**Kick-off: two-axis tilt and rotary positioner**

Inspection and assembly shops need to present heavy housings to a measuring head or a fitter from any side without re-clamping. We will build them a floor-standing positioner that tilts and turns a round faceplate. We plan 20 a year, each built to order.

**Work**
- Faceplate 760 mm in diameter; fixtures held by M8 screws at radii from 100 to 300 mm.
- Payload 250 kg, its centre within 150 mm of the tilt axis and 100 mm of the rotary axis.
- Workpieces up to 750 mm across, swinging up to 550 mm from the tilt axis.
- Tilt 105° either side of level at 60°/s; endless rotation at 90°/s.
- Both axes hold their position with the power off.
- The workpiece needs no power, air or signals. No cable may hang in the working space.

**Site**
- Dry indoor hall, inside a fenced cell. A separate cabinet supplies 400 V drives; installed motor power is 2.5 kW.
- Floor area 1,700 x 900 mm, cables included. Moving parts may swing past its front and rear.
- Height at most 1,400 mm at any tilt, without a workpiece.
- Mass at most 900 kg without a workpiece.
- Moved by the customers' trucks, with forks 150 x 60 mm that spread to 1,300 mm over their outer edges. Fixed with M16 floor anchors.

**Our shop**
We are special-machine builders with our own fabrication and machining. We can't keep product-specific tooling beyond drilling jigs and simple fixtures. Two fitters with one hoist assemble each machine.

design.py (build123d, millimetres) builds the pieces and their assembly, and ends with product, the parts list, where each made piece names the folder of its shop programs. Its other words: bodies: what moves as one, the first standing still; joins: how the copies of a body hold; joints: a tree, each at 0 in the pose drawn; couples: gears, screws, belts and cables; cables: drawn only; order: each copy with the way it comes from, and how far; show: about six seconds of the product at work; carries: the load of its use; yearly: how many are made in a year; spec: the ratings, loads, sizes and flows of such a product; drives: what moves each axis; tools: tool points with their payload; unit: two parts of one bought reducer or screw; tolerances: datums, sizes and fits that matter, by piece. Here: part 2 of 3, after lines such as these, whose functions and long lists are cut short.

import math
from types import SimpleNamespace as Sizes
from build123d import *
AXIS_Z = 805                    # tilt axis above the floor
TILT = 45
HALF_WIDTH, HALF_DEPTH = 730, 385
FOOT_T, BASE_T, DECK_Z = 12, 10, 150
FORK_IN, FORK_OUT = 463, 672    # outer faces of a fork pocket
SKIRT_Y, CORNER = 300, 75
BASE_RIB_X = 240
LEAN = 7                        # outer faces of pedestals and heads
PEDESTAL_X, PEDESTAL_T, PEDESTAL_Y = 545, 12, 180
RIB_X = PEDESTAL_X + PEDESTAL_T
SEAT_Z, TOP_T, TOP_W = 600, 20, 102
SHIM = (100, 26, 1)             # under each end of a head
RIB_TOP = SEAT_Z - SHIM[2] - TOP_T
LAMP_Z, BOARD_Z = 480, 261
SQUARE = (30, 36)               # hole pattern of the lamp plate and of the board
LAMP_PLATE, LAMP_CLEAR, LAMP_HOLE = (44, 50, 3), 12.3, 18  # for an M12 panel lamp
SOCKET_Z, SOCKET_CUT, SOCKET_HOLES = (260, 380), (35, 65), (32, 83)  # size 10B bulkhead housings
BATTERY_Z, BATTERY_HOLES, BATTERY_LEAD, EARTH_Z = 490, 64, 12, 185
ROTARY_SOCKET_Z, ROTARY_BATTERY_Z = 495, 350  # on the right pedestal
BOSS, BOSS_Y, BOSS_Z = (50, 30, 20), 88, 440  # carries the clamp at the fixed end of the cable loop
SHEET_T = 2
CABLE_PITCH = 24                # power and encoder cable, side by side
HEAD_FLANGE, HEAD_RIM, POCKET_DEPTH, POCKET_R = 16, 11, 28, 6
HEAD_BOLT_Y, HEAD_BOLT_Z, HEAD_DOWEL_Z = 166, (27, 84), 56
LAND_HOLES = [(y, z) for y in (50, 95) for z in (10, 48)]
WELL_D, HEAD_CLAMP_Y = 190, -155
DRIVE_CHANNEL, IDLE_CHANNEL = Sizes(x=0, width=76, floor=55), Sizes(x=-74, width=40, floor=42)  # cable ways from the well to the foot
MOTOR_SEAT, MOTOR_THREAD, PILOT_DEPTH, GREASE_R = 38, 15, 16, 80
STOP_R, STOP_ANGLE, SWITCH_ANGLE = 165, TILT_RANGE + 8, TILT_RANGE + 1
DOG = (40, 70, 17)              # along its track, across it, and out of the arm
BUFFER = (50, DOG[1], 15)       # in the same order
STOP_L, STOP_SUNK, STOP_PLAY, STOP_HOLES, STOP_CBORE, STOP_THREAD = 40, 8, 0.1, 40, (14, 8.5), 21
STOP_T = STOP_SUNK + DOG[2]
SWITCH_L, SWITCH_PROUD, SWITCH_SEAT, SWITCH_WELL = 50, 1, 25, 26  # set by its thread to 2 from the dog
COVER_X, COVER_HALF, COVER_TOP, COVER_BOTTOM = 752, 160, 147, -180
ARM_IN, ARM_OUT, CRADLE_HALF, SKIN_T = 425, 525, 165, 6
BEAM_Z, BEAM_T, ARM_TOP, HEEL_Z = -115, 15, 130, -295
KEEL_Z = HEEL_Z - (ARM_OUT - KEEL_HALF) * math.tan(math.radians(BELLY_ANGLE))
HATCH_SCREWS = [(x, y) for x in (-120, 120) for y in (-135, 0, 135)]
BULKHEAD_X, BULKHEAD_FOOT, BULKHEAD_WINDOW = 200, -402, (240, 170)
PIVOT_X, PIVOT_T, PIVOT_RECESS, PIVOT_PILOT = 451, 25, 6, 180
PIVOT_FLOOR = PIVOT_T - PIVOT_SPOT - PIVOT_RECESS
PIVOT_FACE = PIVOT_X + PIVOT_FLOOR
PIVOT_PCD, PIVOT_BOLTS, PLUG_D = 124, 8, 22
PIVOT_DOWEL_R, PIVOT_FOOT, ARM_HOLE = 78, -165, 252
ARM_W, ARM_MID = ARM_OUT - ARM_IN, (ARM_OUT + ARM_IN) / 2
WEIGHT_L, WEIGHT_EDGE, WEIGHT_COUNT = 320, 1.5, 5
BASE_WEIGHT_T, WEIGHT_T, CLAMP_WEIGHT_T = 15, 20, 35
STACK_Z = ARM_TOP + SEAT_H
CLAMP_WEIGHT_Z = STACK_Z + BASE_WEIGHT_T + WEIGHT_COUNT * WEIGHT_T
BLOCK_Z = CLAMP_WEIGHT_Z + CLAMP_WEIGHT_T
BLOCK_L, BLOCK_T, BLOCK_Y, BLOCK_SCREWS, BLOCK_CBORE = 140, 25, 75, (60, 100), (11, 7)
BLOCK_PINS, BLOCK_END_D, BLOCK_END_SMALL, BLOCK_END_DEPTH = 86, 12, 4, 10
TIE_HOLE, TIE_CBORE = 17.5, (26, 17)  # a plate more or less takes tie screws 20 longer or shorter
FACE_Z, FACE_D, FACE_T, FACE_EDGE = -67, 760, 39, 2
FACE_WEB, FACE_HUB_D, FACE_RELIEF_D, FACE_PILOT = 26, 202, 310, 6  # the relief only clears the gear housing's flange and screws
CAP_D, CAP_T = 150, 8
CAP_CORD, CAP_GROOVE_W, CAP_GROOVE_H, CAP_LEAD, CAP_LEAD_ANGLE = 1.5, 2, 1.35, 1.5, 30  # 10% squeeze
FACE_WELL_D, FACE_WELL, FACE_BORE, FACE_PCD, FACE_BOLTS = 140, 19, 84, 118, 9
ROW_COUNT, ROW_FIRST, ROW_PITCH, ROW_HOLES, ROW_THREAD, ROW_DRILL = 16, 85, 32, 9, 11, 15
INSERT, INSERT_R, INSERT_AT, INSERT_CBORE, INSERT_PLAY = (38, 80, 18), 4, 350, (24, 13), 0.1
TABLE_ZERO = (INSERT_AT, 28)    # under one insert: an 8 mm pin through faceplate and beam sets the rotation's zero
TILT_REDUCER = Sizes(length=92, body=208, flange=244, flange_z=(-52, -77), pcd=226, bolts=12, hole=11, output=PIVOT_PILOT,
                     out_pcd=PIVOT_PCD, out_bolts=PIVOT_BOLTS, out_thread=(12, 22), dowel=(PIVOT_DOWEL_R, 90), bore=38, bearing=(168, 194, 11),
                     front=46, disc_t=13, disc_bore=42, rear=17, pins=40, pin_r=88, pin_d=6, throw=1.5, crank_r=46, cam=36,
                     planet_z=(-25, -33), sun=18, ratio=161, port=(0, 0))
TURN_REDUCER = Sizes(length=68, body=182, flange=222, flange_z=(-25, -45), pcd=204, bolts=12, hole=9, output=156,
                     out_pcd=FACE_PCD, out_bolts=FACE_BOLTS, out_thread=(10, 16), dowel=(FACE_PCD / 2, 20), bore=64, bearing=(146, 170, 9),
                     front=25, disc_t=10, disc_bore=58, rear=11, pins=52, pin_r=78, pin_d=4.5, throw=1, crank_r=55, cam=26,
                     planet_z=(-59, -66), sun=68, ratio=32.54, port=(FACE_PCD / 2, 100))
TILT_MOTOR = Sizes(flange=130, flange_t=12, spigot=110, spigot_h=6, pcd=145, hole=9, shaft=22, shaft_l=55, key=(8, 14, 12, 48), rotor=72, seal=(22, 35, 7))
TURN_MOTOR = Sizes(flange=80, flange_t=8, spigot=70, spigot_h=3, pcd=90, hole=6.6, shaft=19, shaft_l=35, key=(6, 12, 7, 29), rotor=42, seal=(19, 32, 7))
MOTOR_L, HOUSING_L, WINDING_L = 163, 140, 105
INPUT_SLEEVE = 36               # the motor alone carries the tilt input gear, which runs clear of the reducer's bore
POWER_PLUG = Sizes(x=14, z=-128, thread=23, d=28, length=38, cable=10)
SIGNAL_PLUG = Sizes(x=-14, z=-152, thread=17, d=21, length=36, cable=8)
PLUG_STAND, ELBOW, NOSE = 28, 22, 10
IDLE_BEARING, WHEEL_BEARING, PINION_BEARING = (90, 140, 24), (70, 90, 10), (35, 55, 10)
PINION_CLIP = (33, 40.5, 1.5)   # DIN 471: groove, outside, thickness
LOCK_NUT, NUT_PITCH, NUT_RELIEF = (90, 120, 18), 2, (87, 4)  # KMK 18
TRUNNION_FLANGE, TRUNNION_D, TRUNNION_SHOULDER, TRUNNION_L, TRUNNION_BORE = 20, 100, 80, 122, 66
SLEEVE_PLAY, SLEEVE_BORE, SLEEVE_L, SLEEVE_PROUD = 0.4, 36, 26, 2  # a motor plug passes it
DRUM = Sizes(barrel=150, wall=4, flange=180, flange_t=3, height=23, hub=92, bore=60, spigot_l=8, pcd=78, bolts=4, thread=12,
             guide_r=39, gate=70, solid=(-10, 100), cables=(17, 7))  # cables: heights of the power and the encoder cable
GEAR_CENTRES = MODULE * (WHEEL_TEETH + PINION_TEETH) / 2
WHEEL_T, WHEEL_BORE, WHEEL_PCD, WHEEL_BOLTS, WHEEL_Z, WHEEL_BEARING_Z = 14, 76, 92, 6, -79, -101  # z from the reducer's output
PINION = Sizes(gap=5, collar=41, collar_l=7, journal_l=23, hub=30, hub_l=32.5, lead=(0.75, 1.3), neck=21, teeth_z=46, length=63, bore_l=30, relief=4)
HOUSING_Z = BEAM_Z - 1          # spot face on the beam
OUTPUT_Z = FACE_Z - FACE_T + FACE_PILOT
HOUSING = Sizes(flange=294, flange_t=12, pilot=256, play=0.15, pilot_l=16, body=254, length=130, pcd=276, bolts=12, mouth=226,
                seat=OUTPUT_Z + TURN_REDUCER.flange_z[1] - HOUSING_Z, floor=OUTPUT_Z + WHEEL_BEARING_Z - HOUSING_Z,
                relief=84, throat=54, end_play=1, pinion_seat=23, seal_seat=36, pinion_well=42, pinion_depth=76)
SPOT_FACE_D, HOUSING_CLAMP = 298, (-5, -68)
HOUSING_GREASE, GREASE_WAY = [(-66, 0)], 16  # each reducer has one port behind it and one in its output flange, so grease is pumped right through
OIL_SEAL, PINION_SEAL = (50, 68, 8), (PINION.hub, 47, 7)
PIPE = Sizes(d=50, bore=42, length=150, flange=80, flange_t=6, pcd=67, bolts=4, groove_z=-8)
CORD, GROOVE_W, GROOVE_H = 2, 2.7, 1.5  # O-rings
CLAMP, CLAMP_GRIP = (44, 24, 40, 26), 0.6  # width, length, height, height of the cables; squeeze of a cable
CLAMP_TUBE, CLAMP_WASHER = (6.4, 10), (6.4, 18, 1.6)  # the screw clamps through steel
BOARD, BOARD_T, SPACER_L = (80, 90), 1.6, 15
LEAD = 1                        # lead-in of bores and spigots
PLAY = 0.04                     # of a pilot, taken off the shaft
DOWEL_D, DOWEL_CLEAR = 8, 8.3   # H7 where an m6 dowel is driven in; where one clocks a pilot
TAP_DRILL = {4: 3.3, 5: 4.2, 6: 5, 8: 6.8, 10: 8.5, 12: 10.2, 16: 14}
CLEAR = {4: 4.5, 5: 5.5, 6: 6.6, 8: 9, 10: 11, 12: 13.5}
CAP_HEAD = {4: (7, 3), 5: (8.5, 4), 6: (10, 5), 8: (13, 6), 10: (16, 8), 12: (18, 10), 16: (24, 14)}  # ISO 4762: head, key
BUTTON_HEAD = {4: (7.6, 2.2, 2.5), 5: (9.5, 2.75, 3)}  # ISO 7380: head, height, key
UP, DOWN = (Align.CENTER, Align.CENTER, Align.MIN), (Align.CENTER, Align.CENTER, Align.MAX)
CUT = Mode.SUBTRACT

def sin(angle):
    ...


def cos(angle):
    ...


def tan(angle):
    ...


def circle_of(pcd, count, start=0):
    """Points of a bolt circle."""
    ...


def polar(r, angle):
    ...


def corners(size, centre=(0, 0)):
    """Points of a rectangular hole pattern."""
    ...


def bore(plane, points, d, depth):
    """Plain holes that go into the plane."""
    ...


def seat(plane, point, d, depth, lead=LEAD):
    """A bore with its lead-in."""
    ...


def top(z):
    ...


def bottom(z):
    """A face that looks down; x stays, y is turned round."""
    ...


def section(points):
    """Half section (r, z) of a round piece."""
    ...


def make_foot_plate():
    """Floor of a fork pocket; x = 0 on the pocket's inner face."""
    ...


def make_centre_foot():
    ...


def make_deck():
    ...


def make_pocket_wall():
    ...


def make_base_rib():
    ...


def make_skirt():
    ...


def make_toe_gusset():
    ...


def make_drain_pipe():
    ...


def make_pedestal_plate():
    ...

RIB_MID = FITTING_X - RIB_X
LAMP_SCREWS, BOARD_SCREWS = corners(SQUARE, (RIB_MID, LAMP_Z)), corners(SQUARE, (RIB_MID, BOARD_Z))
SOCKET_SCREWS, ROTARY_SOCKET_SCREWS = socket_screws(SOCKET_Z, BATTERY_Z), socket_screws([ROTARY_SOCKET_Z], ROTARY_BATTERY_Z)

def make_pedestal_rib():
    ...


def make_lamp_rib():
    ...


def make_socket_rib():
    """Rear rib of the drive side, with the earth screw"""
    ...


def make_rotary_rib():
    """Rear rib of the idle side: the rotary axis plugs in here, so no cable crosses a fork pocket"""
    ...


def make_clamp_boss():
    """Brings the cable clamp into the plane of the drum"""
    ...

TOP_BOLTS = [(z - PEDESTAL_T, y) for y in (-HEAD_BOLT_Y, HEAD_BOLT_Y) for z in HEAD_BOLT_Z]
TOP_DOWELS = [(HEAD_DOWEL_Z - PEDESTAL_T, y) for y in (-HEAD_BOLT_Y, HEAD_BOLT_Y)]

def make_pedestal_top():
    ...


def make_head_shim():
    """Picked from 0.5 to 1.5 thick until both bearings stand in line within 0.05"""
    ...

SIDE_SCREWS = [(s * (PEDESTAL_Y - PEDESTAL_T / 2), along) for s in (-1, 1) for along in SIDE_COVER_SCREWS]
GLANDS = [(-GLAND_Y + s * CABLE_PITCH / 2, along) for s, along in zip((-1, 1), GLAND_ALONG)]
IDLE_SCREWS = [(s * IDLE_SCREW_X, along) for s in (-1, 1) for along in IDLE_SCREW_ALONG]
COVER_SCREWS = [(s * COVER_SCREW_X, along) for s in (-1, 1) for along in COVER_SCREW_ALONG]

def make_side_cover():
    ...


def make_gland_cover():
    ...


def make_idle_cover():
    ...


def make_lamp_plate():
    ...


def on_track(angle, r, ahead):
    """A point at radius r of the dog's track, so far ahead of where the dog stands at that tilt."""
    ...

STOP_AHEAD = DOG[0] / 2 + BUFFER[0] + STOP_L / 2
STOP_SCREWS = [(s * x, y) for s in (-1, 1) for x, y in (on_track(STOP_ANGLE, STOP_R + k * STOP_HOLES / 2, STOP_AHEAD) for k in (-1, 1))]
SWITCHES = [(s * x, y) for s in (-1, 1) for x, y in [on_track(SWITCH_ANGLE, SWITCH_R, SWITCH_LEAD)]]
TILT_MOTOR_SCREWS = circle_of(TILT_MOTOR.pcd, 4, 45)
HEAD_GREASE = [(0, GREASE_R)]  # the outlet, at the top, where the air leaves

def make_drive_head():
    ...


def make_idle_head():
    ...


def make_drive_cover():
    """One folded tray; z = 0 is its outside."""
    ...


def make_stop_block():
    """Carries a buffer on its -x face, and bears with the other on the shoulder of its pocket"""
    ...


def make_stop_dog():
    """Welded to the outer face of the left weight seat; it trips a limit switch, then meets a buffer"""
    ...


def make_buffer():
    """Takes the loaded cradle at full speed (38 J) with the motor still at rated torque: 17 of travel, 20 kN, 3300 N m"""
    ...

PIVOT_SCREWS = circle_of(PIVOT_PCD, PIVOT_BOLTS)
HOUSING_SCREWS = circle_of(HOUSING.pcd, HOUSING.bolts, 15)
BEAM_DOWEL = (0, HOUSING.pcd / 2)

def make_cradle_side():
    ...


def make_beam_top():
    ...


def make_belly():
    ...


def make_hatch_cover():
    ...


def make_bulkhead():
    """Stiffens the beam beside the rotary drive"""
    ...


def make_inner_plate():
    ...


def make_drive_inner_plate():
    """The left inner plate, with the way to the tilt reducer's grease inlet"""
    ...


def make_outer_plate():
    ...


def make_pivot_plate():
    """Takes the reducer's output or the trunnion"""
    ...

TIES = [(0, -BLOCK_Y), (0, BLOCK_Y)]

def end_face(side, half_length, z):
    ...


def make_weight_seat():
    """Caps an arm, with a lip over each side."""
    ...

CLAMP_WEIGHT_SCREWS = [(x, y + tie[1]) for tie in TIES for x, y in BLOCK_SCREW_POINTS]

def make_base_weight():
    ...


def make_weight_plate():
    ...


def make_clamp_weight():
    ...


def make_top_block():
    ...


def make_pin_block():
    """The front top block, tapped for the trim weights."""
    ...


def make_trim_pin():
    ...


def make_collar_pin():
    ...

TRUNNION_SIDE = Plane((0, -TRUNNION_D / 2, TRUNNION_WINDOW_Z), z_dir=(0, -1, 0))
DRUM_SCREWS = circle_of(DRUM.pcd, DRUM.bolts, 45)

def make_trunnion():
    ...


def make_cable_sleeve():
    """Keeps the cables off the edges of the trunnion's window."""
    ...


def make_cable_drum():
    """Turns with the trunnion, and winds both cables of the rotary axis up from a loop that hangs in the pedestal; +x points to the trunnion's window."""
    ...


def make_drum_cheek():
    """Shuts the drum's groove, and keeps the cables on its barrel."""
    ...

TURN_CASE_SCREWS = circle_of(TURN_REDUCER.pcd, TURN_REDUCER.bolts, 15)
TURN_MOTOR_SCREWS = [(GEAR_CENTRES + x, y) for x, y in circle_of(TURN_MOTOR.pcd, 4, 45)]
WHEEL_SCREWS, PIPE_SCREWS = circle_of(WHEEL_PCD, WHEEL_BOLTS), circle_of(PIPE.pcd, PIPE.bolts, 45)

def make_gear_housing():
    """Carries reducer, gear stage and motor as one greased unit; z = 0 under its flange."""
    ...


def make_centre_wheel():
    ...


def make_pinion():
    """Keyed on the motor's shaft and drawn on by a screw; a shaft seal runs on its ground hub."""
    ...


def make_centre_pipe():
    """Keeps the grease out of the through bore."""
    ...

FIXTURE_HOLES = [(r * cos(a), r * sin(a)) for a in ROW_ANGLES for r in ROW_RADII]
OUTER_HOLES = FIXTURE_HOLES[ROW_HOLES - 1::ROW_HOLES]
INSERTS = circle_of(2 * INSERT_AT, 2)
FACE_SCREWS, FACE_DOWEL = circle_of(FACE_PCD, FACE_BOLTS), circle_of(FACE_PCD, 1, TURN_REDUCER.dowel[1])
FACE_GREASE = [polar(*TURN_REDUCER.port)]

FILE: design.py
def make_faceplate():
    r, cap, pilot = FACE_D / 2, CAP_D / 2, TURN_REDUCER.output / 2
    front = [(FACE_BORE / 2, -FACE_WELL), (FACE_WELL_D / 2, -FACE_WELL), (FACE_WELL_D / 2, -CAP_T), (cap, -CAP_T), (cap, -CAP_LEAD), (cap + CAP_LEAD * tan(CAP_LEAD_ANGLE), 0),
             (r - FACE_EDGE, 0), (r, -FACE_EDGE), (r, LEAD - FACE_T), (r - LEAD, -FACE_T)]
    back = [(FACE_RELIEF_D / 2, -FACE_T), (FACE_RELIEF_D / 2, -FACE_WEB), (FACE_HUB_D / 2, -FACE_WEB), (FACE_HUB_D / 2, -FACE_T), (pilot + LEAD / 2, -FACE_T),
            (pilot, LEAD / 2 - FACE_T), (pilot, FACE_PILOT - FACE_T), (FACE_BORE / 2, FACE_PILOT - FACE_T)]
    with BuildPart() as part:
        revolve(section(front + back), Axis.Z)
        bore(top(0), FIXTURE_HOLES, 8, ROW_THREAD)
        bore(top(0), FIXTURE_HOLES, TAP_DRILL[8], ROW_DRILL)
        bore(top(0), OUTER_HOLES, TAP_DRILL[8], FACE_T)
        with BuildSketch():
            with Locations(*INSERTS):
                RectangleRounded(*INSERT[:2], INSERT_R)
        extrude(amount=-INSERT[2], mode=CUT)
        bore(top(0), INSERTS, 12, FACE_T)
        bore(top(0), FACE_SCREWS, CLEAR[10], FACE_T)
        seat(bottom(FACE_PILOT - FACE_T), (FACE_DOWEL[0][0], -FACE_DOWEL[0][1]), DOWEL_CLEAR, FACE_T)
        bore(top(0), FACE_GREASE, GREASE_WAY, FACE_T)
        bore(top(0), [TABLE_ZERO], DOWEL_D, FACE_T)
    return part.part


def cap_profile():
    r, root = CAP_D / 2 - 0.1, CAP_D / 2 - CAP_GROOVE_H
    low, high = -(CAP_T + CAP_GROOVE_W) / 2, -(CAP_T - CAP_GROOVE_W) / 2
    return [(r - LEAD, -CAP_T), (r, LEAD - CAP_T), (r, low), (root, low), (root, high), (r, high), (r, 0)]


def make_centre_cap():
    """Grips by its greased O-ring with some 50 N: it goes in by hand, and a suction cup lifts it out."""
    with BuildPart() as part:
        revolve(section([(0, -CAP_T), *cap_profile(), (0, 0)]), Axis.Z)
    return part.part


def make_rim_insert():
    with BuildPart() as part:
        with BuildSketch():
            RectangleRounded(INSERT[0] - INSERT_PLAY, INSERT[1] - INSERT_PLAY, INSERT_R + 0.5)
        extrude(amount=-INSERT[2])
        bore(top(0), [(0, 0)], CLEAR[12], INSERT[2])
        bore(top(0), [(0, 0)], *INSERT_CBORE)
    return part.part


# ================================================================ cable clamps and board
def clamp_half(low, high):
    """The two halves close on a power and an encoder cable."""
    with BuildPart() as part:
        with BuildSketch(top(low)):
            RectangleRounded(*CLAMP[:2], 2)
            Circle(CLAMP_TUBE[1] / 2 + 0.25, mode=CUT)
        extrude(amount=high - low)
        for side, plug in ((1, POWER_PLUG), (-1, SIGNAL_PLUG)):
            bore(end_face(1, CLAMP[1] / 2, CLAMP[3]), [(side * CABLE_PITCH / 2, 0)], plug.cable - CLAMP_GRIP, CLAMP[1])
    return part.part


def make_clamp_body():
    return clamp_half(0, CLAMP[3])


def make_clamp_cap():
    return clamp_half(CLAMP[3], CLAMP[2])


def make_junction_board():
    """24 V distribution for the limit switches and the lamp"""
    with BuildPart() as part:
        with BuildSketch():
            Rectangle(*BOARD)
            with Locations(*corners(SQUARE)):
                Circle(4.3 / 2, mode=CUT)
        extrude(amount=BOARD_T)
    return part.part


# ================================================================ bought: two-stage cycloidal reducers, z = 0 on the output face
def disc_levels(s):
    """Upper faces of the two cycloid discs, and of the carrier's rear flange."""
    return [-s.front - 0.3 - k * (s.disc_t + 0.3) for k in range(3)]


def ring(inner, outer, height, z=0):
    with BuildPart() as part:
        with BuildSketch(top(z)):
            Circle(outer / 2)
            Circle(inner / 2, mode=CUT)
        extrude(amount=height)
    return part.part


CASE_NOSE, SEAL_W, SEAL_GRIP, JOURNAL_D, JOURNAL_L = 7, 6, 0.4, 14, 6


def make_reducer_case(s):
    """Pin ring with its flange and O-ring groove."""
    r, rear, groove = (s.body - PLAY) / 2, disc_levels(s)[2], s.flange_z[1] - 7
    with BuildPart() as part:
        revolve(section([(s.bearing[1] / 2, -CASE_NOSE), (r, -CASE_NOSE), (r, s.flange_z[0]), (s.flange / 2, s.flange_z[0]), (s.flange / 2, s.flange_z[1]),
                         (r, s.flange_z[1]), (r, groove + GROOVE_W / 2), (s.body / 2 - GROOVE_H, groove + GROOVE_W / 2), (s.body / 2 - GROOVE_H, groove - GROOVE_W / 2),
                         (r, groove - GROOVE_W / 2), (r, LEAD - s.length), (r - LEAD, -s.length), (s.bearing[1] / 2, -s.length), (s.bearing[1] / 2, rear),
                         (s.pin_r + 0.5, rear), (s.pin_r + 0.5, -s.front), (s.bearing[1] / 2, -s.front)]), Axis.Z)
        with Locations(top(-s.front)), PolarLocations(s.pin_r, s.pins):
            Cylinder(s.pin_d / 2, -s.front - rear, align=DOWN)
        bore(top(s.flange_z[0]), circle_of(s.pcd, s.bolts, 0 if s is TILT_REDUCER else 15), s.hole, s.flange_z[0] - s.flange_z[1])
    return part.part


def make_reducer_carrier(s):
    """Output flange and rear flange, tied by three posts."""
    rear, race, cranks = disc_levels(s)[2], s.bearing[0] / 2, circle_of(2 * s.crank_r, 3)
    step, out = -s.front + s.bearing[2], (s.output - PLAY) / 2
    with BuildPart() as part:
        revolve(section([(0, 0), (out - LEAD, 0), (out, -LEAD), (out, step), (race, step), (race, -s.front), (0, -s.front)]), Axis.Z)
        with Locations(top(-s.front)), PolarLocations(s.crank_r, 3, 60):
            Cylinder(s.cam / 2 - s.throw - 0.5, -s.front - rear, align=DOWN)
        revolve(section([(s.bore / 2, rear), (race, rear), (race, rear - s.bearing[2]), (race + 4, rear - s.bearing[2]), (race + 4, rear - s.rear), (s.bore / 2, rear - s.rear)]), Axis.Z)
        bore(top(-s.front + JOURNAL_L), cranks, JOURNAL_D + 0.06, s.length)
        bore(top(0), circle_of(s.out_pcd, s.out_bolts), *s.out_thread)
        bore(top(0), circle_of(2 * s.dowel[0], 1, s.dowel[1]), DOWEL_D, 10)
        bore(top(0), [polar(*s.port)], 8, s.front)  # grease port, M8 x 1
        if s is TILT_REDUCER:  # the spur stage lies in the output flange
            bore(top(s.planet_z[0] + 0.5), cranks, 2 * s.crank_r - s.sun + 1, s.planet_z[0] - s.planet_z[1] + 1)
            bore(top(s.planet_z[1]), cranks, JOURNAL_D + 0.06, s.front + s.planet_z[1])
            bore(top(s.planet_z[0] + 9), [(0, 0)], s.sun + 4, s.front + s.planet_z[0] + 9)
        else:  # hollow, for the centre pipe
            bore(top(0), [(0, 0)], PIPE.d, s.front)
            bore(top(0), PIPE_SCREWS, 4, 10)
    return part.part


def make_cycloid_disc(s):
    """One lobe fewer than the ring has pins; z = 0 on top."""
    step = 360 / (s.pins - 1)

    def flank(share):
        t = share * step
        centre = Vector(s.pin_r * cos(t) - s.throw * cos(s.pins * t), s.pin_r * sin(t) - s.throw * sin(s.pins * t))
        normal = Vector(s.pin_r * cos(t) - s.throw * s.pins * cos(s.pins * t), s.pin_r * sin(t) - s.throw * s.pins * sin(s.pins * t)).normalized()
        return centre - normal * (s.pin_d / 2 + 0.25)

    with BuildLine() as lobe:
        ThreePointArc(flank(-0.13), flank(0), flank(0.13))
        ThreePointArc(flank(0.13), flank(0.5), flank(0.87))
    with BuildPart() as part:
        with BuildSketch():
            make_face([edge.rotate(Axis.Z, k * step) for k in range(s.pins - 1) for edge in lobe.edges()])
            Circle(s.disc_bore / 2, mode=CUT)
            with PolarLocations(s.crank_r, 6):
                Circle(s.cam / 2 + 0.03, mode=CUT)
        extrude(amount=s.disc_t, dir=(0, 0, -1))
    return part.part


def make_crankshaft(s):
    """Two opposed eccentrics with their needle rollers, and the spur gear without its teeth"""
    first, second, rear = disc_levels(s)
    high, low = max(-s.front + JOURNAL_L - 0.2, s.planet_z[0]), min(rear - s.rear + 1, s.planet_z[1])
    with BuildPart() as part:
        with Locations((0, 0, high)):
            Cylinder(JOURNAL_D / 2, high - low, align=DOWN)
        with Locations((s.throw, 0, first), (-s.throw, 0, second)):
            Cylinder(s.cam / 2, s.disc_t, align=DOWN)
        with Locations((0, 0, -s.front - 0.05)):
            Cylinder(JOURNAL_D / 2 + 2, -s.front - rear - 0.1, align=DOWN)  # thrust shoulders
        with Locations((0, 0, s.planet_z[0])):
            Cylinder(s.crank_r - s.sun / 2 - 0.1, s.planet_z[0] - s.planet_z[1], align=DOWN)
    return part.part


def make_main_bearing(s):
    """Angular-contact row between case and carrier."""
    return ring(s.bearing[0] + 0.06, s.bearing[1], s.bearing[2] - 0.1)


def make_reducer_seal(s):
    """Pressed into the case; its lip runs on the output flange."""
    inner, outer = s.output / 2, s.bearing[1] / 2
    with BuildPart() as part:
        revolve(section([(inner + 1, 0), (outer + SEAL_GRIP, 0), (outer + SEAL_GRIP, SEAL_W), (inner + 1, SEAL_W), (inner - SEAL_GRIP, SEAL_W / 3)]), Axis.Z)
    return part.part


INPUT_END = PIVOT_FACE - PEDESTAL_X - MOTOR_SEAT + TILT_MOTOR.shaft_l  # where the tilt motor's shaft ends


def make_input_gear():
    """Sun gear of the tilt reducer, bored for the motor."""
    s, m = TILT_REDUCER, TILT_MOTOR
    start, sleeve = INPUT_END - m.shaft_l + m.spigot_h + 2, INPUT_SLEEVE / 2
    with BuildPart() as part:
        revolve(section([(m.shaft / 2, start), (sleeve, start), (sleeve, INPUT_END + 5), (s.sun / 2, INPUT_END + 5), (s.sun / 2, s.planet_z[0]),
                         (CLEAR[6] / 2, s.planet_z[0]), (CLEAR[6] / 2, INPUT_END), (m.shaft / 2, INPUT_END)]), Axis.Z)
        with Locations((0, 0, start)):
            Box(m.key[1] + 0.3, m.key[0], INPUT_END - start - 3, align=(Align.MIN, Align.CENTER, Align.MIN), mode=CUT)
    return part.part


WHEEL_FLANGE = (104, 8)


def make_centre_shaft():
    """Hollow sun gear of the rotary reducer, with the flange for the centre wheel."""
    s, r = TURN_REDUCER, PIPE.d / 2 + 3
    high, gear, end = disc_levels(s)[2] - 3, disc_levels(s)[2] - s.rear - 0.1, WHEEL_BEARING_Z - WHEEL_BEARING[2]
    with BuildPart() as part:
        revolve(section([(r, high), (s.bore / 2 - 0.03, high), (s.bore / 2 - 0.03, gear), (s.sun / 2, gear), (s.sun / 2, WHEEL_Z + WHEEL_FLANGE[1]),
                         (WHEEL_FLANGE[0] / 2, WHEEL_Z + WHEEL_FLANGE[1]), (WHEEL_FLANGE[0] / 2, WHEEL_Z), ((WHEEL_BORE - PLAY) / 2, WHEEL_Z), ((WHEEL_BORE - PLAY) / 2, WHEEL_BEARING_Z),
                         (WHEEL_BEARING[0] / 2, WHEEL_BEARING_Z), (WHEEL_BEARING[0] / 2, end + LEAD), (WHEEL_BEARING[0] / 2 - LEAD, end), (r, end)]), Axis.Z)
        bore(top(WHEEL_Z + WHEEL_FLANGE[1]), WHEEL_SCREWS, 5, WHEEL_FLANGE[1])
    return part.part


# ================================================================ bought: AC servo motors, shaft along +z from the flange face
def motor_section(m, z):
    """The square body, with its corners relieved for the screws."""
    with BuildSketch(top(z)) as sketch:
        Rectangle(m.flange, m.flange)
        with Locations(*corners((m.flange, m.flange))):
            side = m.flange - m.pcd * cos(45) + 1.8 * m.hole
            RectangleRounded(side, side, m.hole, mode=CUT)
    return sketch.sketch


def plug_axis(m):
    return -m.flange / 2 - PLUG_STAND


def angled_socket(m, plug):
    with BuildPart() as part:
        with Locations((plug.x, -m.flange / 2 + 1, plug.z)):
            Box(plug.thread + 1, PLUG_STAND + 1 + plug.thread / 2 + 1, ELBOW, align=(Align.CENTER, Align.MAX, Align.CENTER))
        with Locations((plug.x, plug_axis(m), plug.z + ELBOW / 2)):
            Cylinder(plug.thread / 2, NOSE - 1, align=UP)
    return part.part


def make_motor_stator(m):
    """Flange, housing with winding and bearings, and the power socket."""
    with BuildPart() as part:
        with BuildSketch():
            RectangleRounded(m.flange, m.flange, m.hole)
        extrude(amount=-m.flange_t)
        extrude(motor_section(m, -m.flange_t), HOUSING_L - m.flange_t, dir=(0, 0, -1))
        Cylinder((m.spigot - PLAY) / 2, m.spigot_h, align=UP)
        add(angled_socket(m, POWER_PLUG))
        bore(top(0), circle_of(m.pcd, 4, 45), m.hole, m.flange_t)
        bore(top(m.spigot_h), [(0, 0)], m.shaft + 0.06, HOUSING_L + m.spigot_h)
        bore(top(m.spigot_h), [(0, 0)], *m.seal[1:])
        bore(top(-20), [(0, 0)], m.rotor + 1, WINDING_L - 30)
        bore(top(-WINDING_L), [(0, 0)], m.spigot - 6, HOUSING_L - WINDING_L)
    return part.part


def make_motor_rotor(m):
    with BuildPart() as part:
        with Locations((0, 0, m.shaft_l)):
            Cylinder(m.shaft / 2, m.shaft_l + MOTOR_L - 10, align=DOWN)
        with Locations((0, 0, -20.1)):
            Cylinder(m.rotor / 2, WINDING_L - 30.2, align=DOWN)
        with Locations((0, 0, m.key[2])):
            Box(m.key[1], m.key[0], m.key[3] - m.key[2], align=(Align.MIN, Align.CENTER, Align.MIN))
        bore(top(m.shaft_l), [(0, 0)], 6, 18)
    return part.part


def make_motor_brake(m):
    return ring(m.shaft + 0.5, m.spigot - 6, HOUSING_L - WINDING_L, -HOUSING_L)


def make_motor_encoder(m):
    with BuildPart() as part:
        extrude(motor_section(m, -HOUSING_L), MOTOR_L - HOUSING_L, dir=(0, 0, -1))
        add(angled_socket(m, SIGNAL_PLUG))
        bore(top(-HOUSING_L), [(0, 0)], m.shaft + 1, MOTOR_L - HOUSING_L - 8)
    return part.part


def make_plug(plug):
    """Keyed round plug with a coupling nut."""
    with BuildPart() as part:
        revolve(section([(plug.thread / 2, 0), (plug.d / 2, 0), (plug.d / 2, 14), (plug.d / 2 - 2, 15), (plug.d / 2 - 2, plug.length - 8), (plug.cable / 2 + 2, plug.length),
                         (0, plug.length), (0, NOSE), (plug.thread / 2, NOSE)]), Axis.Z)
    return part.part


# ================================================================ bought: standard parts
def hex_socket(z, key, depth):
    with BuildSketch(top(z)) as sketch:
        RegularPolygon(key / 2, 6, major_radius=False)
    return extrude(sketch.sketch, depth, dir=(0, 0, -1), mode=Mode.PRIVATE)


def make_cap_screw(d, length):
    head, key = CAP_HEAD[d]
    with BuildPart() as part:
        revolve(section([(0, -length), (d / 2 - 0.5, -length), (d / 2, 0.5 - length), (d / 2, 0), (head / 2, 0), (head / 2, 0.9 * d), (head / 2 - 0.1 * d, d), (0, d)]), Axis.Z)
        add(hex_socket(d, key, 0.55 * d), mode=CUT)
    return part.part


def make_button_screw(d, length):
    head, high, key = BUTTON_HEAD[d]
    with BuildPart() as part:
        revolve(section([(0, -length), (d / 2 - 0.5, -length), (d / 2, 0.5 - length), (d / 2, 0), (head / 2, 0), (head / 2, 0.15 * high),
                         (0.45 * head, 0.4 * high), (0.22 * head, high), (0, high)]), Axis.Z)
        add(hex_socket(high, key, 0.6 * high), mode=CUT)
    return part.part


def make_dowel(length):
    with BuildPart() as part:
        Cylinder(DOWEL_D / 2, length, align=UP)
        chamfer(part.edges().filter_by(GeomType.CIRCLE), 0.8)
    return part.part


PULL_DOWEL_L = 45


def make_pull_dowel():
    """ISO 8735: a puller screws into its upper end."""
    with BuildPart() as part:
        add(make_dowel(PULL_DOWEL_L))
        bore(top(PULL_DOWEL_L), [(0, 0)], TAP_DRILL[5], 12)
    return part.part


def make_o_ring(inner, cord=CORD):
    with BuildPart() as part:
        Torus((inner + cord) / 2, cord / 2)
    return part.part


def raceway(size, play):
    """Outside of a bearing's inner ring, with the groove that the balls run in."""
    r, high, deep = size[0] / 2 + 0.16 * (size[1] - size[0]) + play, size[2], 0.05 * (size[1] - size[0])
    return [(r, high - 0.3), (r, 0.75 * high - play), (r - deep, 0.6 * high - play), (r - deep, 0.4 * high + play), (r, 0.25 * high + play), (r, 0.3)]


def make_inner_ring(size):
    track = raceway(size, 0)
    with BuildPart() as part:
        revolve(section([(size[0] / 2, 0), (size[0] / 2, size[2]), (track[0][0], size[2]), *track[1:-1], (track[0][0], 0)]), Axis.Z)
    return part.part


def make_outer_ring(size):
    """Outer ring with balls and seals, which stand back from its faces."""
    lip = size[1] / 2 - 0.16 * (size[1] - size[0])
    with BuildPart() as part:
        revolve(section([(lip, 0.3), (lip, 0), (size[1] / 2, 0), (size[1] / 2, size[2]), (lip, size[2]), (lip, size[2] - 0.3), *raceway(size, 0.04)]), Axis.Z)
    return part.part


def make_circlip():
    with BuildPart() as part:
        add(ring(*PINION_CLIP))
        Box(PINION_CLIP[1], 4, PINION_CLIP[2], align=(Align.MIN, Align.CENTER, Align.MIN), mode=CUT)
    return part.part


def make_lock_nut():
    inner, outer, high = LOCK_NUT[0] / 2, LOCK_NUT[1] / 2, LOCK_NUT[2]
    with BuildPart() as part:
        revolve(section([(inner, 0), (inner + 7, 0), (outer, 4), (outer, high), (inner, high)]), Axis.Z)
        with PolarLocations(outer, 4):
            Box(8, 10, high, align=UP, mode=CUT)
    return part.part


def make_oil_seal(size):
    """Open towards the grease, at +z."""
    inner, outer, high = size[0] / 2, size[1] / 2, size[2]
    with BuildPart() as part:
        revolve(section([(inner + 2, 0), (outer, 0), (outer, high), (outer - 2, high), (outer - 2, 2), (inner + 4, 2), (inner + 3, high - 1), (inner + 1, high - 1), (inner, high - 3)]), Axis.Z)
    return part.part


def make_grease_plug():
    """DIN 908 M8 x 1."""
    with BuildPart() as part:
        Cylinder(4, 8, align=DOWN)
        Cylinder(6, 3, align=UP)
        add(hex_socket(3, 4, 3), mode=CUT)
    return part.part


def make_hole_plug():
    """Four legs snap in behind the plate."""
    r = PLUG_D / 2
    with BuildPart() as part:
        revolve(section([(0, 1), (r + 1, 1), (r + 1, 0), (r - 0.1, 0), (r - 0.1, -SKIN_T), (r + 0.4, -SKIN_T - 0.5), (r - 0.4, -SKIN_T - 2.5), (r - 1, -SKIN_T - 2.5), (r - 1, 0), (0, 0)]), Axis.Z)
        with PolarLocations(0, 2, angular_range=180):
            Box(2 * PLUG_D, 2, SKIN_T + 2.5, align=DOWN, mode=CUT)
    return part.part


def make_limit_switch():
    """Inductive, M12 x 1, with its lock nut seated at z = 0."""
    with BuildPart() as part:
        with Locations((0, 0, -SWITCH_SEAT - SWITCH_PROUD)):
            Cylinder(6, SWITCH_L, align=UP)
        with BuildSketch():
            RegularPolygon(8.5, 6, major_radius=False)
        extrude(amount=4)
    return part.part


def make_lamp():
    with BuildPart() as part:
        revolve(section([(0, -30), (5.4, -30), (5.4, -10), (6, -10), (6, 0), (7.5, 0), (7.5, 1.5), (5, 3), (0, 4)]), Axis.Z)
    return part.part


def make_lamp_nut():
    with BuildPart() as part:
        with BuildSketch():
            RegularPolygon(7, 6, major_radius=False)
            Circle(6, mode=CUT)
        extrude(amount=4)
    return part.part


def make_gland():
    with BuildPart() as part:
        revolve(section([(5.2, -8), (8, -8), (8, 0), (7.6, 0), (7.6, 5.5), (10.6, 5.5), (10.6, 19), (7.6, 25), (5.2, 25)]), Axis.Z)
        with BuildSketch():
            RegularPolygon(9.5, 6, major_radius=False)
            Circle(5.2, mode=CUT)
        extrude(amount=3.5)
    return part.part


def make_gland_nut():
    with BuildPart() as part:
        with BuildSketch():
            RegularPolygon(11, 6, major_radius=False)
            Circle(8, mode=CUT)
        extrude(amount=5)
    return part.part


SOCKET_REACH = 20


def make_socket():
    """Size 10B bulkhead housing with its insert; z = 0 on the panel."""
    with BuildPart() as part:
        with BuildSketch():
            RectangleRounded(43, 93, 5)
            with Locations(*corners(SOCKET_HOLES)):
                Circle(CLEAR[4] / 2, mode=CUT)
        extrude(amount=4)
        with BuildSketch():
            RectangleRounded(43, 73, 5)
        extrude(amount=29)
        with BuildSketch():
            RectangleRounded(SOCKET_CUT[0] - 1, SOCKET_CUT[1] - 1, 3)
        extrude(amount=-SOCKET_REACH)
        with BuildSketch(top(29)):
            RectangleRounded(SOCKET_CUT[0], SOCKET_CUT[1], 3)
        extrude(amount=-12, mode=CUT)
    return part.part


def make_battery_box():
    with BuildPart() as part:
        with BuildSketch():
            RectangleRounded(40, BATTERY_HOLES + 12, 4)
            with Locations((0, BATTERY_HOLES / 2), (0, -BATTERY_HOLES / 2)):
                Circle(CLEAR[4] / 2, mode=CUT)
        extrude(amount=4)
        with BuildSketch():
            RectangleRounded(40, BATTERY_HOLES - 10, 4)
        extrude(amount=22)
    return part.part


def make_clamp_tube():
    return ring(*CLAMP_TUBE, CLAMP[2])


def make_clamp_washer():
    return ring(*CLAMP_WASHER)


def make_spacer():
    with BuildPart() as part:
        with BuildSketch():
            RegularPolygon(3.5, 6, major_radius=False)
            Circle(2, mode=CUT)
        extrude(amount=SPACER_L)
    return part.part


LUG_T, WASHER_T = 1, 0.7


def make_toothed_washer():
    return ring(6.4, 11, WASHER_T)


def make_earth_lug():
    with BuildPart() as part:
        add(ring(6.4, 12, LUG_T))
        with Locations((0, 5, 0)):
            Box(5, 14, LUG_T, align=(Align.CENTER, Align.MIN, Align.MIN))
        with Locations((0, 11, 0)):
            Box(5, 8, 5, align=(Align.CENTER, Align.MIN, Align.MIN))
    return part.part


# ================================================================ where things stand
RIGHT, LEFT, FLIP = Location(), Rot(0, 0, 180), Rot(180, 0, 0)
SIDES = (LEFT, RIGHT)
ACROSS, ALONG = Plane.YZ.location, Plane.XZ.location  # plates that face +x and -y
CRADLE = Pos(0, 0, AXIS_Z) * Rot(TILT, 0, 0)
SLOPE = Plane((HALF_WIDTH, 0, FOOT_T), x_dir=(0, 1, 0), z_dir=(cos(LEAN), 0, sin(LEAN))).location
RIB_FRONT, RIB_REAR = Pos(RIB_X, PEDESTAL_T - PEDESTAL_Y, 0) * ALONG, Pos(RIB_X, PEDESTAL_Y, 0) * ALONG
LAMP_RIB, SOCKET_RIB = LEFT * RIB_REAR, LEFT * RIB_FRONT
LAMP_FACE = LAMP_RIB * Pos(RIB_MID, LAMP_Z, 0) * FLIP
BOARD_FACE = LAMP_RIB * Pos(RIB_MID, BOARD_Z, PEDESTAL_T + SPACER_L)
PEDESTAL_TOP = Pos(RIB_X, 0, RIB_TOP)
IDLE_HEAD = Pos(PEDESTAL_X, 0, AXIS_Z) * ACROSS
DRIVE_HEAD = LEFT * IDLE_HEAD
TILT_DRIVE = CRADLE * Pos(-PIVOT_FACE, 0, 0) * ACROSS
TILT_SERVO = Pos(-PEDESTAL_X - MOTOR_SEAT, 0, AXIS_Z) * ACROSS
TILT_SHAFT = TILT_SERVO * Rot(0, 0, TILT)
TRUNNION = CRADLE * Pos(PIVOT_FACE, 0, 0) * ACROSS
PIVOTS = [CRADLE * side * Pos(PIVOT_X, 0, 0) * ACROSS for side in SIDES]
STACKS = [CRADLE * Pos(s * ARM_MID, 0, 0) for s in (-1, 1)]
FACE = CRADLE * Pos(0, 0, FACE_Z)
TURN_DRIVE = CRADLE * Pos(0, 0, OUTPUT_Z)
GEARBOX = CRADLE * Pos(0, 0, HOUSING_Z) * Rot(0, 0, 90)
TURN_SERVO = GEARBOX * Pos(GEAR_CENTRES, 0, -HOUSING.length)
PINION_AT = TURN_SERVO * Pos(0, 0, PINION.gap)
DRUM_AT = TRUNNION * Pos(0, 0, TRUNNION_L) * Rot(0, 0, -90)
BOSS_AT = Pos(RIB_X, BOSS_Y, BOSS_Z) * ACROSS
ARM_FACES = [CRADLE * side * Pos(ARM_IN, 0, 0) * ACROSS for side in SIDES]
STOPS = [DRIVE_HEAD * Pos(s * x, y, STOP_SUNK) * Rot(0, 0, angle) * FLIP for s, angle in ((1, -STOP_ANGLE), (-1, 180 + STOP_ANGLE)) for x, y in [on_track(STOP_ANGLE, STOP_R, STOP_AHEAD)]]
CLAMPS = [DRIVE_HEAD * Pos(0, HEAD_CLAMP_Y, DRIVE_CHANNEL.floor) * Rot(0, 0, 180), BOSS_AT * Pos(0, 0, BOSS[2]), GEARBOX * Pos(*HOUSING_CLAMP, -HOUSING.length) * FLIP * Rot(0, 0, 90)]


def spread(place, points, z=0, turn=Location()):
    return [place * Pos(x, y, z) * turn for x, y in points]


def plug_place(servo, m, plug):
    return servo * Pos(plug.x, plug_axis(m), plug.z + ELBOW / 2)


def disc_places(drive, s):
    return [drive * Rot(0, 0, 180 * k) * Pos(s.throw, 0, z) for k, z in enumerate(disc_levels(s)[:2])]


def crank_places(drive, s):
    return spread(drive, circle_of(2 * s.crank_r, 3))


def bearing_places(drive, s):
    return [drive * Pos(0, 0, z) for z in (-s.front, disc_levels(s)[2] - s.bearing[2] + 0.1)]


if __name__ == "__main__":
    def many(piece, places):
        return [place * piece for place in places]

    cap_screw, button = make_cap_screw, make_button_screw
    assembly = Compound(children=[
        *many(make_foot_plate(), [side * Pos(FORK_IN, 0, 0) for side in SIDES]),  # Foot plate
        make_centre_foot(),  # Centre foot-1
        *many(make_pocket_wall(), [Pos(x, 0, FOOT_T) * ACROSS for x in (-FORK_OUT, -FORK_IN - BASE_T, FORK_IN, FORK_OUT - BASE_T)]),  # Pocket wall
        *many(make_base_rib(), [Pos(s * BASE_RIB_X - BASE_T / 2, 0, FOOT_T) * ACROSS for s in (-1, 1)]),  # Base rib
        Pos(0, 0, FOOT_T) * make_drain_pipe(),  # Drain pipe-1
        *many(make_skirt(), [Pos(0, y, FOOT_T) * ALONG for y in (BASE_T - SKIRT_Y, SKIRT_Y)]),  # Skirt
        Pos(0, 0, DECK_Z - BASE_T) * make_deck(),  # Deck-1
        *many(make_toe_gusset(), [side * Pos(FORK_OUT, y, FOOT_T) * ALONG for side in SIDES for y in (BASE_T - HALF_DEPTH, HALF_DEPTH)]),  # Toe gusset
        *many(make_pedestal_plate(), [side * Pos(PEDESTAL_X, 0, DECK_Z) * ACROSS for side in SIDES]),  # Pedestal plate
        LAMP_RIB * make_lamp_rib(),  # Lamp rib-1
        SOCKET_RIB * make_socket_rib(),  # Socket rib-1
        RIB_FRONT * make_pedestal_rib(),  # Pedestal rib-1
        RIB_REAR * make_rotary_rib(),  # Rotary rib-1
        BOSS_AT * make_clamp_boss(),  # Clamp boss-1
        *many(make_pedestal_top(), [side * PEDESTAL_TOP for side in SIDES]),  # Pedestal top
        LEFT * SLOPE * make_gland_cover(),  # Gland cover-1
        SLOPE * make_side_cover(),  # Side cover-1
        *many(button(5, 10), [p for side in SIDES for p in spread(side * SLOPE, SIDE_SCREWS, SHEET_T)]),  # Side cover screw
        *many(make_gland(), spread(LEFT * SLOPE, GLANDS, SHEET_T)),  # Gland
        *many(make_gland_nut(), spread(LEFT * SLOPE, GLANDS, 0, FLIP)),  # Gland nut
        LAMP_FACE * make_lamp_plate(),  # Lamp plate-1
        LAMP_FACE * Pos(0, 0, LAMP_PLATE[2]) * make_lamp(),  # Lamp-1
        LAMP_FACE * FLIP * make_lamp_nut(),  # Lamp nut-1
        *many(button(4, 10), spread(LAMP_FACE, corners(SQUARE), LAMP_PLATE[2])),  # Lamp plate screw
        BOARD_FACE * make_junction_board(),  # Junction board-1
        *many(make_spacer(), spread(BOARD_FACE, corners(SQUARE), -SPACER_L)),  # Spacer
        *many(button(4, 8), spread(BOARD_FACE, corners(SQUARE), BOARD_T)),  # Board screw
        *many(button(4, 20), spread(LAMP_RIB, BOARD_SCREWS, 0, FLIP)),  # Spacer screw
        SOCKET_RIB * Pos(RIB_MID, SOCKET_Z[0], PEDESTAL_T) * make_socket(),  # Power socket-1
        SOCKET_RIB * Pos(RIB_MID, SOCKET_Z[1], PEDESTAL_T) * make_socket(),  # Signal socket-1
        RIB_REAR * Pos(RIB_MID, ROTARY_SOCKET_Z, 0) * FLIP * make_socket(),  # Rotary socket-1
        *many(make_battery_box(), [SOCKET_RIB * Pos(RIB_MID, BATTERY_Z, PEDESTAL_T), RIB_REAR * Pos(RIB_MID, ROTARY_BATTERY_Z, 0) * FLIP]),  # Battery box

        *many(cap_screw(4, 12), spread(SOCKET_RIB, SOCKET_SCREWS, PEDESTAL_T + 4) + spread(RIB_REAR, ROTARY_SOCKET_SCREWS, -4, FLIP)),  # Socket screw
        SOCKET_RIB * Pos(RIB_MID, EARTH_Z, 0) * Rot(0, 180, 0) * make_earth_lug(),  # Earth lug-1
        SOCKET_RIB * Pos(RIB_MID, EARTH_Z, -LUG_T) * FLIP * make_toothed_washer(),  # Toothed washer-1
        SOCKET_RIB * Pos(RIB_MID, EARTH_Z, -LUG_T - WASHER_T) * FLIP * cap_screw(6, 12),  # Earth screw-1

        DRIVE_HEAD * make_drive_head(),  # Drive head-1
        IDLE_HEAD * make_idle_head(),  # Idle head-1
        *many(make_head_shim(), [side * PEDESTAL_TOP * Pos(0, y, TOP_T) for side in SIDES for y in (-HEAD_BOLT_Y, HEAD_BOLT_Y)]),  # Head shim
        *many(cap_screw(12, 35), [p for side in SIDES for p in spread(side * PEDESTAL_TOP, TOP_BOLTS, TOP_T + SHIM[2] + HEAD_FLANGE)]),  # Head screw
        *many(make_pull_dowel(), [p for side in SIDES for p in spread(side * PEDESTAL_TOP, TOP_DOWELS)]),  # Head dowel
        *many(button(4, 8), spread(DRIVE_HEAD * ACROSS, LAND_HOLES, PEDESTAL_Y)),  # Blanking screw
        Pos(-COVER_X, 0, AXIS_Z) * ACROSS * make_drive_cover(),  # Drive cover-1
        *many(button(5, 12), spread(LEFT * SLOPE, COVER_SCREWS, SHEET_T)),  # Drive cover screw
        SLOPE * make_idle_cover(),  # Idle cover-1
        *many(button(5, 12), spread(SLOPE, IDLE_SCREWS, SHEET_T)),  # Idle cover screw
        *many(make_stop_block(), STOPS),  # Stop block
        *many(make_buffer(), [stop * Pos(-(STOP_L + BUFFER[0]) / 2, 0, STOP_T - BUFFER[2]) for stop in STOPS]),  # Buffer
        *many(cap_screw(8, 35), spread(DRIVE_HEAD, STOP_SCREWS, STOP_CBORE[1] - DOG[2], FLIP)),  # Stop screw
        *many(make_limit_switch(), spread(DRIVE_HEAD, SWITCHES, SWITCH_SEAT)),  # Limit switch
        *many(make_clamp_body(), CLAMPS),  # Clamp body
        *many(make_clamp_cap(), CLAMPS),  # Clamp cap
        *many(make_clamp_tube(), CLAMPS),  # Clamp tube
        *many(make_clamp_washer(), [clamp * Pos(0, 0, CLAMP[2]) for clamp in CLAMPS]),  # Clamp washer
        *many(cap_screw(6, 50), [clamp * Pos(0, 0, CLAMP[2] + CLAMP_WASHER[2]) for clamp in CLAMPS]),  # Clamp screw
        *many(make_grease_plug(), [*spread(DRIVE_HEAD, HEAD_GREASE, MOTOR_SEAT), TILT_DRIVE, *spread(GEARBOX, HOUSING_GREASE, -HOUSING.length, FLIP), *spread(TURN_DRIVE, FACE_GREASE)]),  # Grease plug

        TILT_DRIVE * make_reducer_case(TILT_REDUCER),  # Tilt reducer case-1
        TILT_DRIVE * make_reducer_carrier(TILT_REDUCER),  # Tilt reducer carrier-1
        *many(make_cycloid_disc(TILT_REDUCER), disc_places(TILT_DRIVE, TILT_REDUCER)),  # Tilt cycloid disc
        *many(make_crankshaft(TILT_REDUCER), crank_places(TILT_DRIVE, TILT_REDUCER)),  # Tilt crankshaft
        *many(make_main_bearing(TILT_REDUCER), bearing_places(TILT_DRIVE, TILT_REDUCER)),  # Tilt main bearing
        TILT_DRIVE * Pos(0, 0, -CASE_NOSE - SEAL_W) * make_reducer_seal(TILT_REDUCER),  # Tilt reducer seal-1
        TILT_DRIVE * make_input_gear(),  # Tilt input gear-1
        TILT_DRIVE * Pos(0, 0, TILT_REDUCER.flange_z[1] - 7) * make_o_ring(TILT_REDUCER.body - 2 * GROOVE_H),  # Tilt reducer O-ring-1
        *many(cap_screw(10, 45), spread(TILT_DRIVE, circle_of(TILT_REDUCER.pcd, TILT_REDUCER.bolts), TILT_REDUCER.flange_z[0])),  # Tilt reducer screw
        TILT_SERVO * make_motor_stator(TILT_MOTOR),  # Tilt motor stator-1
        TILT_SHAFT * make_motor_rotor(TILT_MOTOR),  # Tilt motor rotor-1
        TILT_SERVO * make_motor_brake(TILT_MOTOR),  # Tilt brake-1
        TILT_SERVO * make_motor_encoder(TILT_MOTOR),  # Tilt encoder-1
        TILT_SERVO * Pos(0, 0, TILT_MOTOR.spigot_h - TILT_MOTOR.seal[2]) * make_oil_seal(TILT_MOTOR.seal),  # Tilt motor seal-1
        TILT_SERVO * Pos(0, 0, GROOVE_H / 2) * make_o_ring(TILT_MOTOR.spigot),  # Tilt motor O-ring-1
        *many(cap_screw(8, 25), spread(TILT_SERVO, TILT_MOTOR_SCREWS, -TILT_MOTOR.flange_t, FLIP)),  # Tilt motor screw
        *many(cap_screw(6, 45), [TILT_DRIVE * Pos(0, 0, TILT_REDUCER.planet_z[0]), PINION_AT * Pos(0, 0, PINION.length)]),  # Draw screw
        *many(make_plug(POWER_PLUG), [plug_place(TILT_SERVO, TILT_MOTOR, POWER_PLUG), plug_place(TURN_SERVO, TURN_MOTOR, POWER_PLUG)]),  # Power plug
        *many(make_plug(SIGNAL_PLUG), [plug_place(TILT_SERVO, TILT_MOTOR, SIGNAL_PLUG), plug_place(TURN_SERVO, TURN_MOTOR, SIGNAL_PLUG)]),  # Encoder plug

        *many(make_cradle_side(), [CRADLE * Pos(0, y, 0) * ALONG for y in (SKIN_T - CRADLE_HALF, CRADLE_HALF)]),  # Cradle side
        CRADLE * Pos(0, 0, BEAM_Z) * make_beam_top(),  # Beam top-1
        CRADLE * Pos(0, 0, KEEL_Z) * make_belly(),  # Belly-1
        *many(make_bulkhead(), [CRADLE * side * Pos(BULKHEAD_X, 0, (BEAM_Z - BEAM_T + BULKHEAD_FOOT) / 2) * ACROSS for side in SIDES]),  # Bulkhead
        *many(make_pivot_plate(), PIVOTS),  # Pivot plate
        ARM_FACES[0] * make_drive_inner_plate(),  # Drive inner plate-1
        ARM_FACES[1] * make_inner_plate(),  # Inner plate-1
        *many(make_outer_plate(), [CRADLE * side * Pos(ARM_OUT - SKIN_T, 0, 0) * ACROSS for side in SIDES]),  # Outer plate
        *many(make_weight_seat(), [stack * Pos(0, 0, ARM_TOP) for stack in STACKS]),  # Weight seat
        ARM_FACES[0] * Pos(0, STOP_R, ARM_W) * make_stop_dog(),  # Stop dog-1
        CRADLE * Pos(0, 0, KEEL_Z - SHEET_T) * make_hatch_cover(),  # Hatch cover-1
        *many(button(5, 8), spread(CRADLE, HATCH_SCREWS, KEEL_Z - SHEET_T, FLIP)),  # Hatch screw
        *many(cap_screw(12, 35), [p for pivot in PIVOTS for p in spread(pivot, PIVOT_SCREWS, 0, FLIP)]),  # Pivot screw
        *many(make_hole_plug(), [*(p for arm in ARM_FACES for p in spread(arm, PIVOT_SCREWS, 0, FLIP)), ARM_FACES[0] * FLIP]),  # Hole plug
        *many(make_dowel(20), [*(pivot * Pos(0, PIVOT_DOWEL_R, PIVOT_FLOOR - 10) for pivot in PIVOTS), CRADLE * Pos(*BEAM_DOWEL, HOUSING_Z - 10), *spread(TURN_DRIVE, FACE_DOWEL, -10)]),  # Dowel
        TRUNNION * make_trunnion(),  # Trunnion-1
        TRUNNION * TRUNNION_SIDE.offset(SLEEVE_PROUD).location * make_cable_sleeve(),  # Cable sleeve-1
        TRUNNION * Pos(0, 0, TRUNNION_SHOULDER) * make_inner_ring(IDLE_BEARING),  # Idle bearing inner-1
        TRUNNION * Pos(0, 0, TRUNNION_SHOULDER) * make_outer_ring(IDLE_BEARING),  # Idle bearing outer-1
        TRUNNION * Pos(0, 0, TRUNNION_SHOULDER + IDLE_BEARING[2]) * make_lock_nut(),  # Lock nut-1
        DRUM_AT * make_cable_drum(),  # Cable drum-1
        DRUM_AT * Pos(0, 0, DRUM.height) * make_drum_cheek(),  # Drum cheek-1
        *many(cap_screw(4, 35), spread(DRUM_AT, DRUM_SCREWS, DRUM.height + SHEET_T)),  # Drum screw

        *many(make_base_weight(), [stack * Pos(0, 0, STACK_Z) for stack in STACKS]),  # Base weight
        *many(make_weight_plate(), [stack * Pos(0, 0, STACK_Z + BASE_WEIGHT_T + k * WEIGHT_T) for k in range(WEIGHT_COUNT) for stack in STACKS]),  # Weight plate
        *many(make_clamp_weight(), [stack * Pos(0, 0, CLAMP_WEIGHT_Z) for stack in STACKS]),  # Clamp weight
        *many(cap_screw(16, 160), [p for stack in STACKS for p in spread(stack, TIES, BLOCK_Z - TIE_CBORE[1])]),  # Tie screw
        *many(make_top_block(), [stack * Pos(0, BLOCK_Y, BLOCK_Z) for stack in STACKS]),  # Top block
        *many(make_pin_block(), [stack * Pos(0, -BLOCK_Y, BLOCK_Z) for stack in STACKS]),  # Pin block
        *many(cap_screw(6, 30), [p for stack in STACKS for p in spread(stack, CLAMP_WEIGHT_SCREWS, BLOCK_Z + BLOCK_T - BLOCK_CBORE[1])]),  # Block screw
        *many(make_trim_pin(), [stack * Pos(0, -BLOCK_Y - BLOCK_PINS / 2, BLOCK_Z + BLOCK_T) for stack in STACKS]),  # Trim pin
        *many(make_collar_pin(), [stack * Pos(0, -BLOCK_Y + BLOCK_PINS / 2, BLOCK_Z + BLOCK_T) for stack in STACKS]),  # Collar pin

        GEARBOX * make_gear_housing(),  # Gear housing-1
        *many(cap_screw(8, 25), spread(GEARBOX, HOUSING_SCREWS, HOUSING.flange_t)),  # Housing screw
        GEARBOX * Pos(0, 0, -HOUSING.length) * make_oil_seal(OIL_SEAL),  # Oil seal-1
        TURN_SERVO * Pos(0, 0, HOUSING.seal_seat - PINION_SEAL[2]) * make_oil_seal(PINION_SEAL),  # Pinion seal-1
        TURN_DRIVE * make_reducer_case(TURN_REDUCER),  # Rotary reducer case-1
        TURN_DRIVE * make_reducer_carrier(TURN_REDUCER),  # Rotary reducer carrier-1
        *many(make_cycloid_disc(TURN_REDUCER), disc_places(TURN_DRIVE, TURN_REDUCER)),  # Rotary cycloid disc
        *many(make_crankshaft(TURN_REDUCER), crank_places(TURN_DRIVE, TURN_REDUCER)),  # Rotary crankshaft
        *many(make_main_bearing(TURN_REDUCER), bearing_places(TURN_DRIVE, TURN_REDUCER)),  # Rotary main bearing
        TURN_DRIVE * Pos(0, 0, -CASE_NOSE - SEAL_W) * make_reducer_seal(TURN_REDUCER),  # Rotary reducer seal-1
        TURN_DRIVE * make_centre_shaft(),  # Rotary centre shaft-1
        TURN_DRIVE * Pos(0, 0, TURN_REDUCER.flange_z[1] - 7) * make_o_ring(TURN_REDUCER.body - 2 * GROOVE_H),  # Rotary reducer O-ring-1
        *many(cap_screw(8, 35), spread(TURN_DRIVE, TURN_CASE_SCREWS, TURN_REDUCER.flange_z[0])),  # Rotary reducer screw
        TURN_DRIVE * Pos(0, 0, WHEEL_Z - WHEEL_T) * make_centre_wheel(),  # Centre wheel-1
        *many(cap_screw(5, 20), spread(TURN_DRIVE, WHEEL_SCREWS, WHEEL_Z - WHEEL_T, FLIP)),  # Wheel screw
        TURN_DRIVE * Pos(0, 0, WHEEL_BEARING_Z - WHEEL_BEARING[2]) * make_inner_ring(WHEEL_BEARING),  # Wheel bearing inner-1
        TURN_DRIVE * Pos(0, 0, WHEEL_BEARING_Z - WHEEL_BEARING[2]) * make_outer_ring(WHEEL_BEARING),  # Wheel bearing outer-1
        PINION_AT * make_pinion(),  # Pinion-1
        PINION_AT * Pos(0, 0, PINION.collar_l) * make_inner_ring(PINION_BEARING),  # Pinion bearing inner-1
        PINION_AT * Pos(0, 0, PINION.collar_l) * make_outer_ring(PINION_BEARING),  # Pinion bearing outer-1
        PINION_AT * Pos(0, 0, PINION.collar_l + PINION_BEARING[2]) * make_circlip(),  # Pinion circlip-1
        TURN_SERVO * make_motor_stator(TURN_MOTOR),  # Rotary motor stator-1
        TURN_SERVO * make_motor_rotor(TURN_MOTOR),  # Rotary motor rotor-1
        TURN_SERVO * make_motor_brake(TURN_MOTOR),  # Rotary brake-1
        TURN_SERVO * make_motor_encoder(TURN_MOTOR),  # Rotary encoder-1
        TURN_SERVO * Pos(0, 0, TURN_MOTOR.spigot_h - TURN_MOTOR.seal[2]) * make_oil_seal(TURN_MOTOR.seal),  # Rotary motor seal-1
        TURN_SERVO * Pos(0, 0, GROOVE_H / 2) * make_o_ring(TURN_MOTOR.spigot),  # Rotary motor O-ring-1
        *many(cap_screw(6, 20), spread(GEARBOX, TURN_MOTOR_SCREWS, -HOUSING.length - TURN_MOTOR.flange_t, FLIP)),  # Rotary motor screw
        TURN_DRIVE * make_centre_pipe(),  # Centre pipe-1
        TURN_DRIVE * Pos(0, 0, PIPE.groove_z) * make_o_ring(PIPE.d - 2 * GROOVE_H),  # Pipe O-ring-1
        *many(cap_screw(4, 12), spread(TURN_DRIVE, PIPE_SCREWS, PIPE.flange_t)),  # Pipe screw

        FACE * make_faceplate(),  # Faceplate-1
        *many(cap_screw(10, 25), spread(FACE, FACE_SCREWS, -FACE_WELL)),  # Faceplate screw
        FACE * make_centre_cap(),  # Centre cap-1
        FACE * Pos(0, 0, -CAP_T / 2) * make_o_ring(CAP_D - 2 * CAP_GROOVE_H, CAP_CORD),  # Cap O-ring-1
        *many(make_rim_insert(), spread(FACE, INSERTS)),  # Rim insert
        *many(cap_screw(12, 20), spread(FACE, INSERTS, -INSERT_CBORE[1])),  # Insert screw
    ])


# ================================================================ product
def named(piece, last, first=1):
    return [f"{piece}-{k}" for k in range(first, last + 1)]


def point(place, x=0, y=0, z=0):
    return [round(c, 3) for c in (place * Pos(x, y, z)).position]


def way(place, x=0, y=0, z=1):
    return [round(c, 6) for c in (place * Pos(x, y, z)).position - place.position]


def thread(male, d, pitch, start, end, at=(0, 0)):
    return {"male": male, "d": d, "pitch": pitch, "from": [*at, start], "to": [*at, end]}


def made(material, finish, *names, **more):
    return {name: {"folder": name.lower().replace(" ", "_"), "material": material, "finish": finish, **more} for name in names}


def bought(what, *names, **more):
    return {name: {"bought": what, **more} for name in names}


def put(copies, direction=None, travel=0, **more):
    step = {"put": [copies] if isinstance(copies, str) else copies, **more}
    return {**step, "from": list(direction), "travel": travel} if direction else step


def group(name, *steps):
    return {"group": name, "steps": list(steps)}


def clamp_steps(k, direction, travel=80):
    return [put(f"Clamp {part}-{k}", direction, travel) for part in ("body", "tube", "cap", "washer", "screw")]


def into_pocket(copies, side):
    """From the front or the rear into a head's side pocket, then down."""
    return put(copies, path=[[0, 0, 42], [0, 40 * side, 0]])


def joined(kind, first, *others):
    return [[first, other, kind] for other in others]


RED, WHITE, BRIGHT, BLACK = "#8f151b paint", "#e9e7e8 paint", "stainless steel", "black plastic"
X, Y, Z, MX, MY, MZ = (1, 0, 0), (0, 1, 0), (0, 0, 1), (-1, 0, 0), (0, -1, 0), (0, 0, -1)
NORMAL, BACK, REAR, FRONT = way(CRADLE), way(CRADLE, z=-1), way(CRADLE, 0, 1, 0), way(CRADLE, 0, -1, 0)
OUT_LEFT, OUT_RIGHT = way(LEFT * SLOPE), way(SLOPE)
TILT_UNIT = "cycloidal reducer RV-110E class, 161:1, 1078 N m"
TURN_UNIT = "hollow cycloidal reducer RV-50C class, 32.54:1, 490 N m"
TILT_SERVO_NAME = "AC servo motor 400 V 1.5 kW, 7.16 N m, 2000 rpm, 130 flange, with shaft oil seal, winding thermistor (thermal protector), 24 V brake and absolute encoder"
TURN_SERVO_NAME = "AC servo motor 400 V 1 kW, 3.18 N m, 3000 rpm, 80 flange, with shaft oil seal, winding thermistor (thermal protector), 24 V brake and absolute encoder"
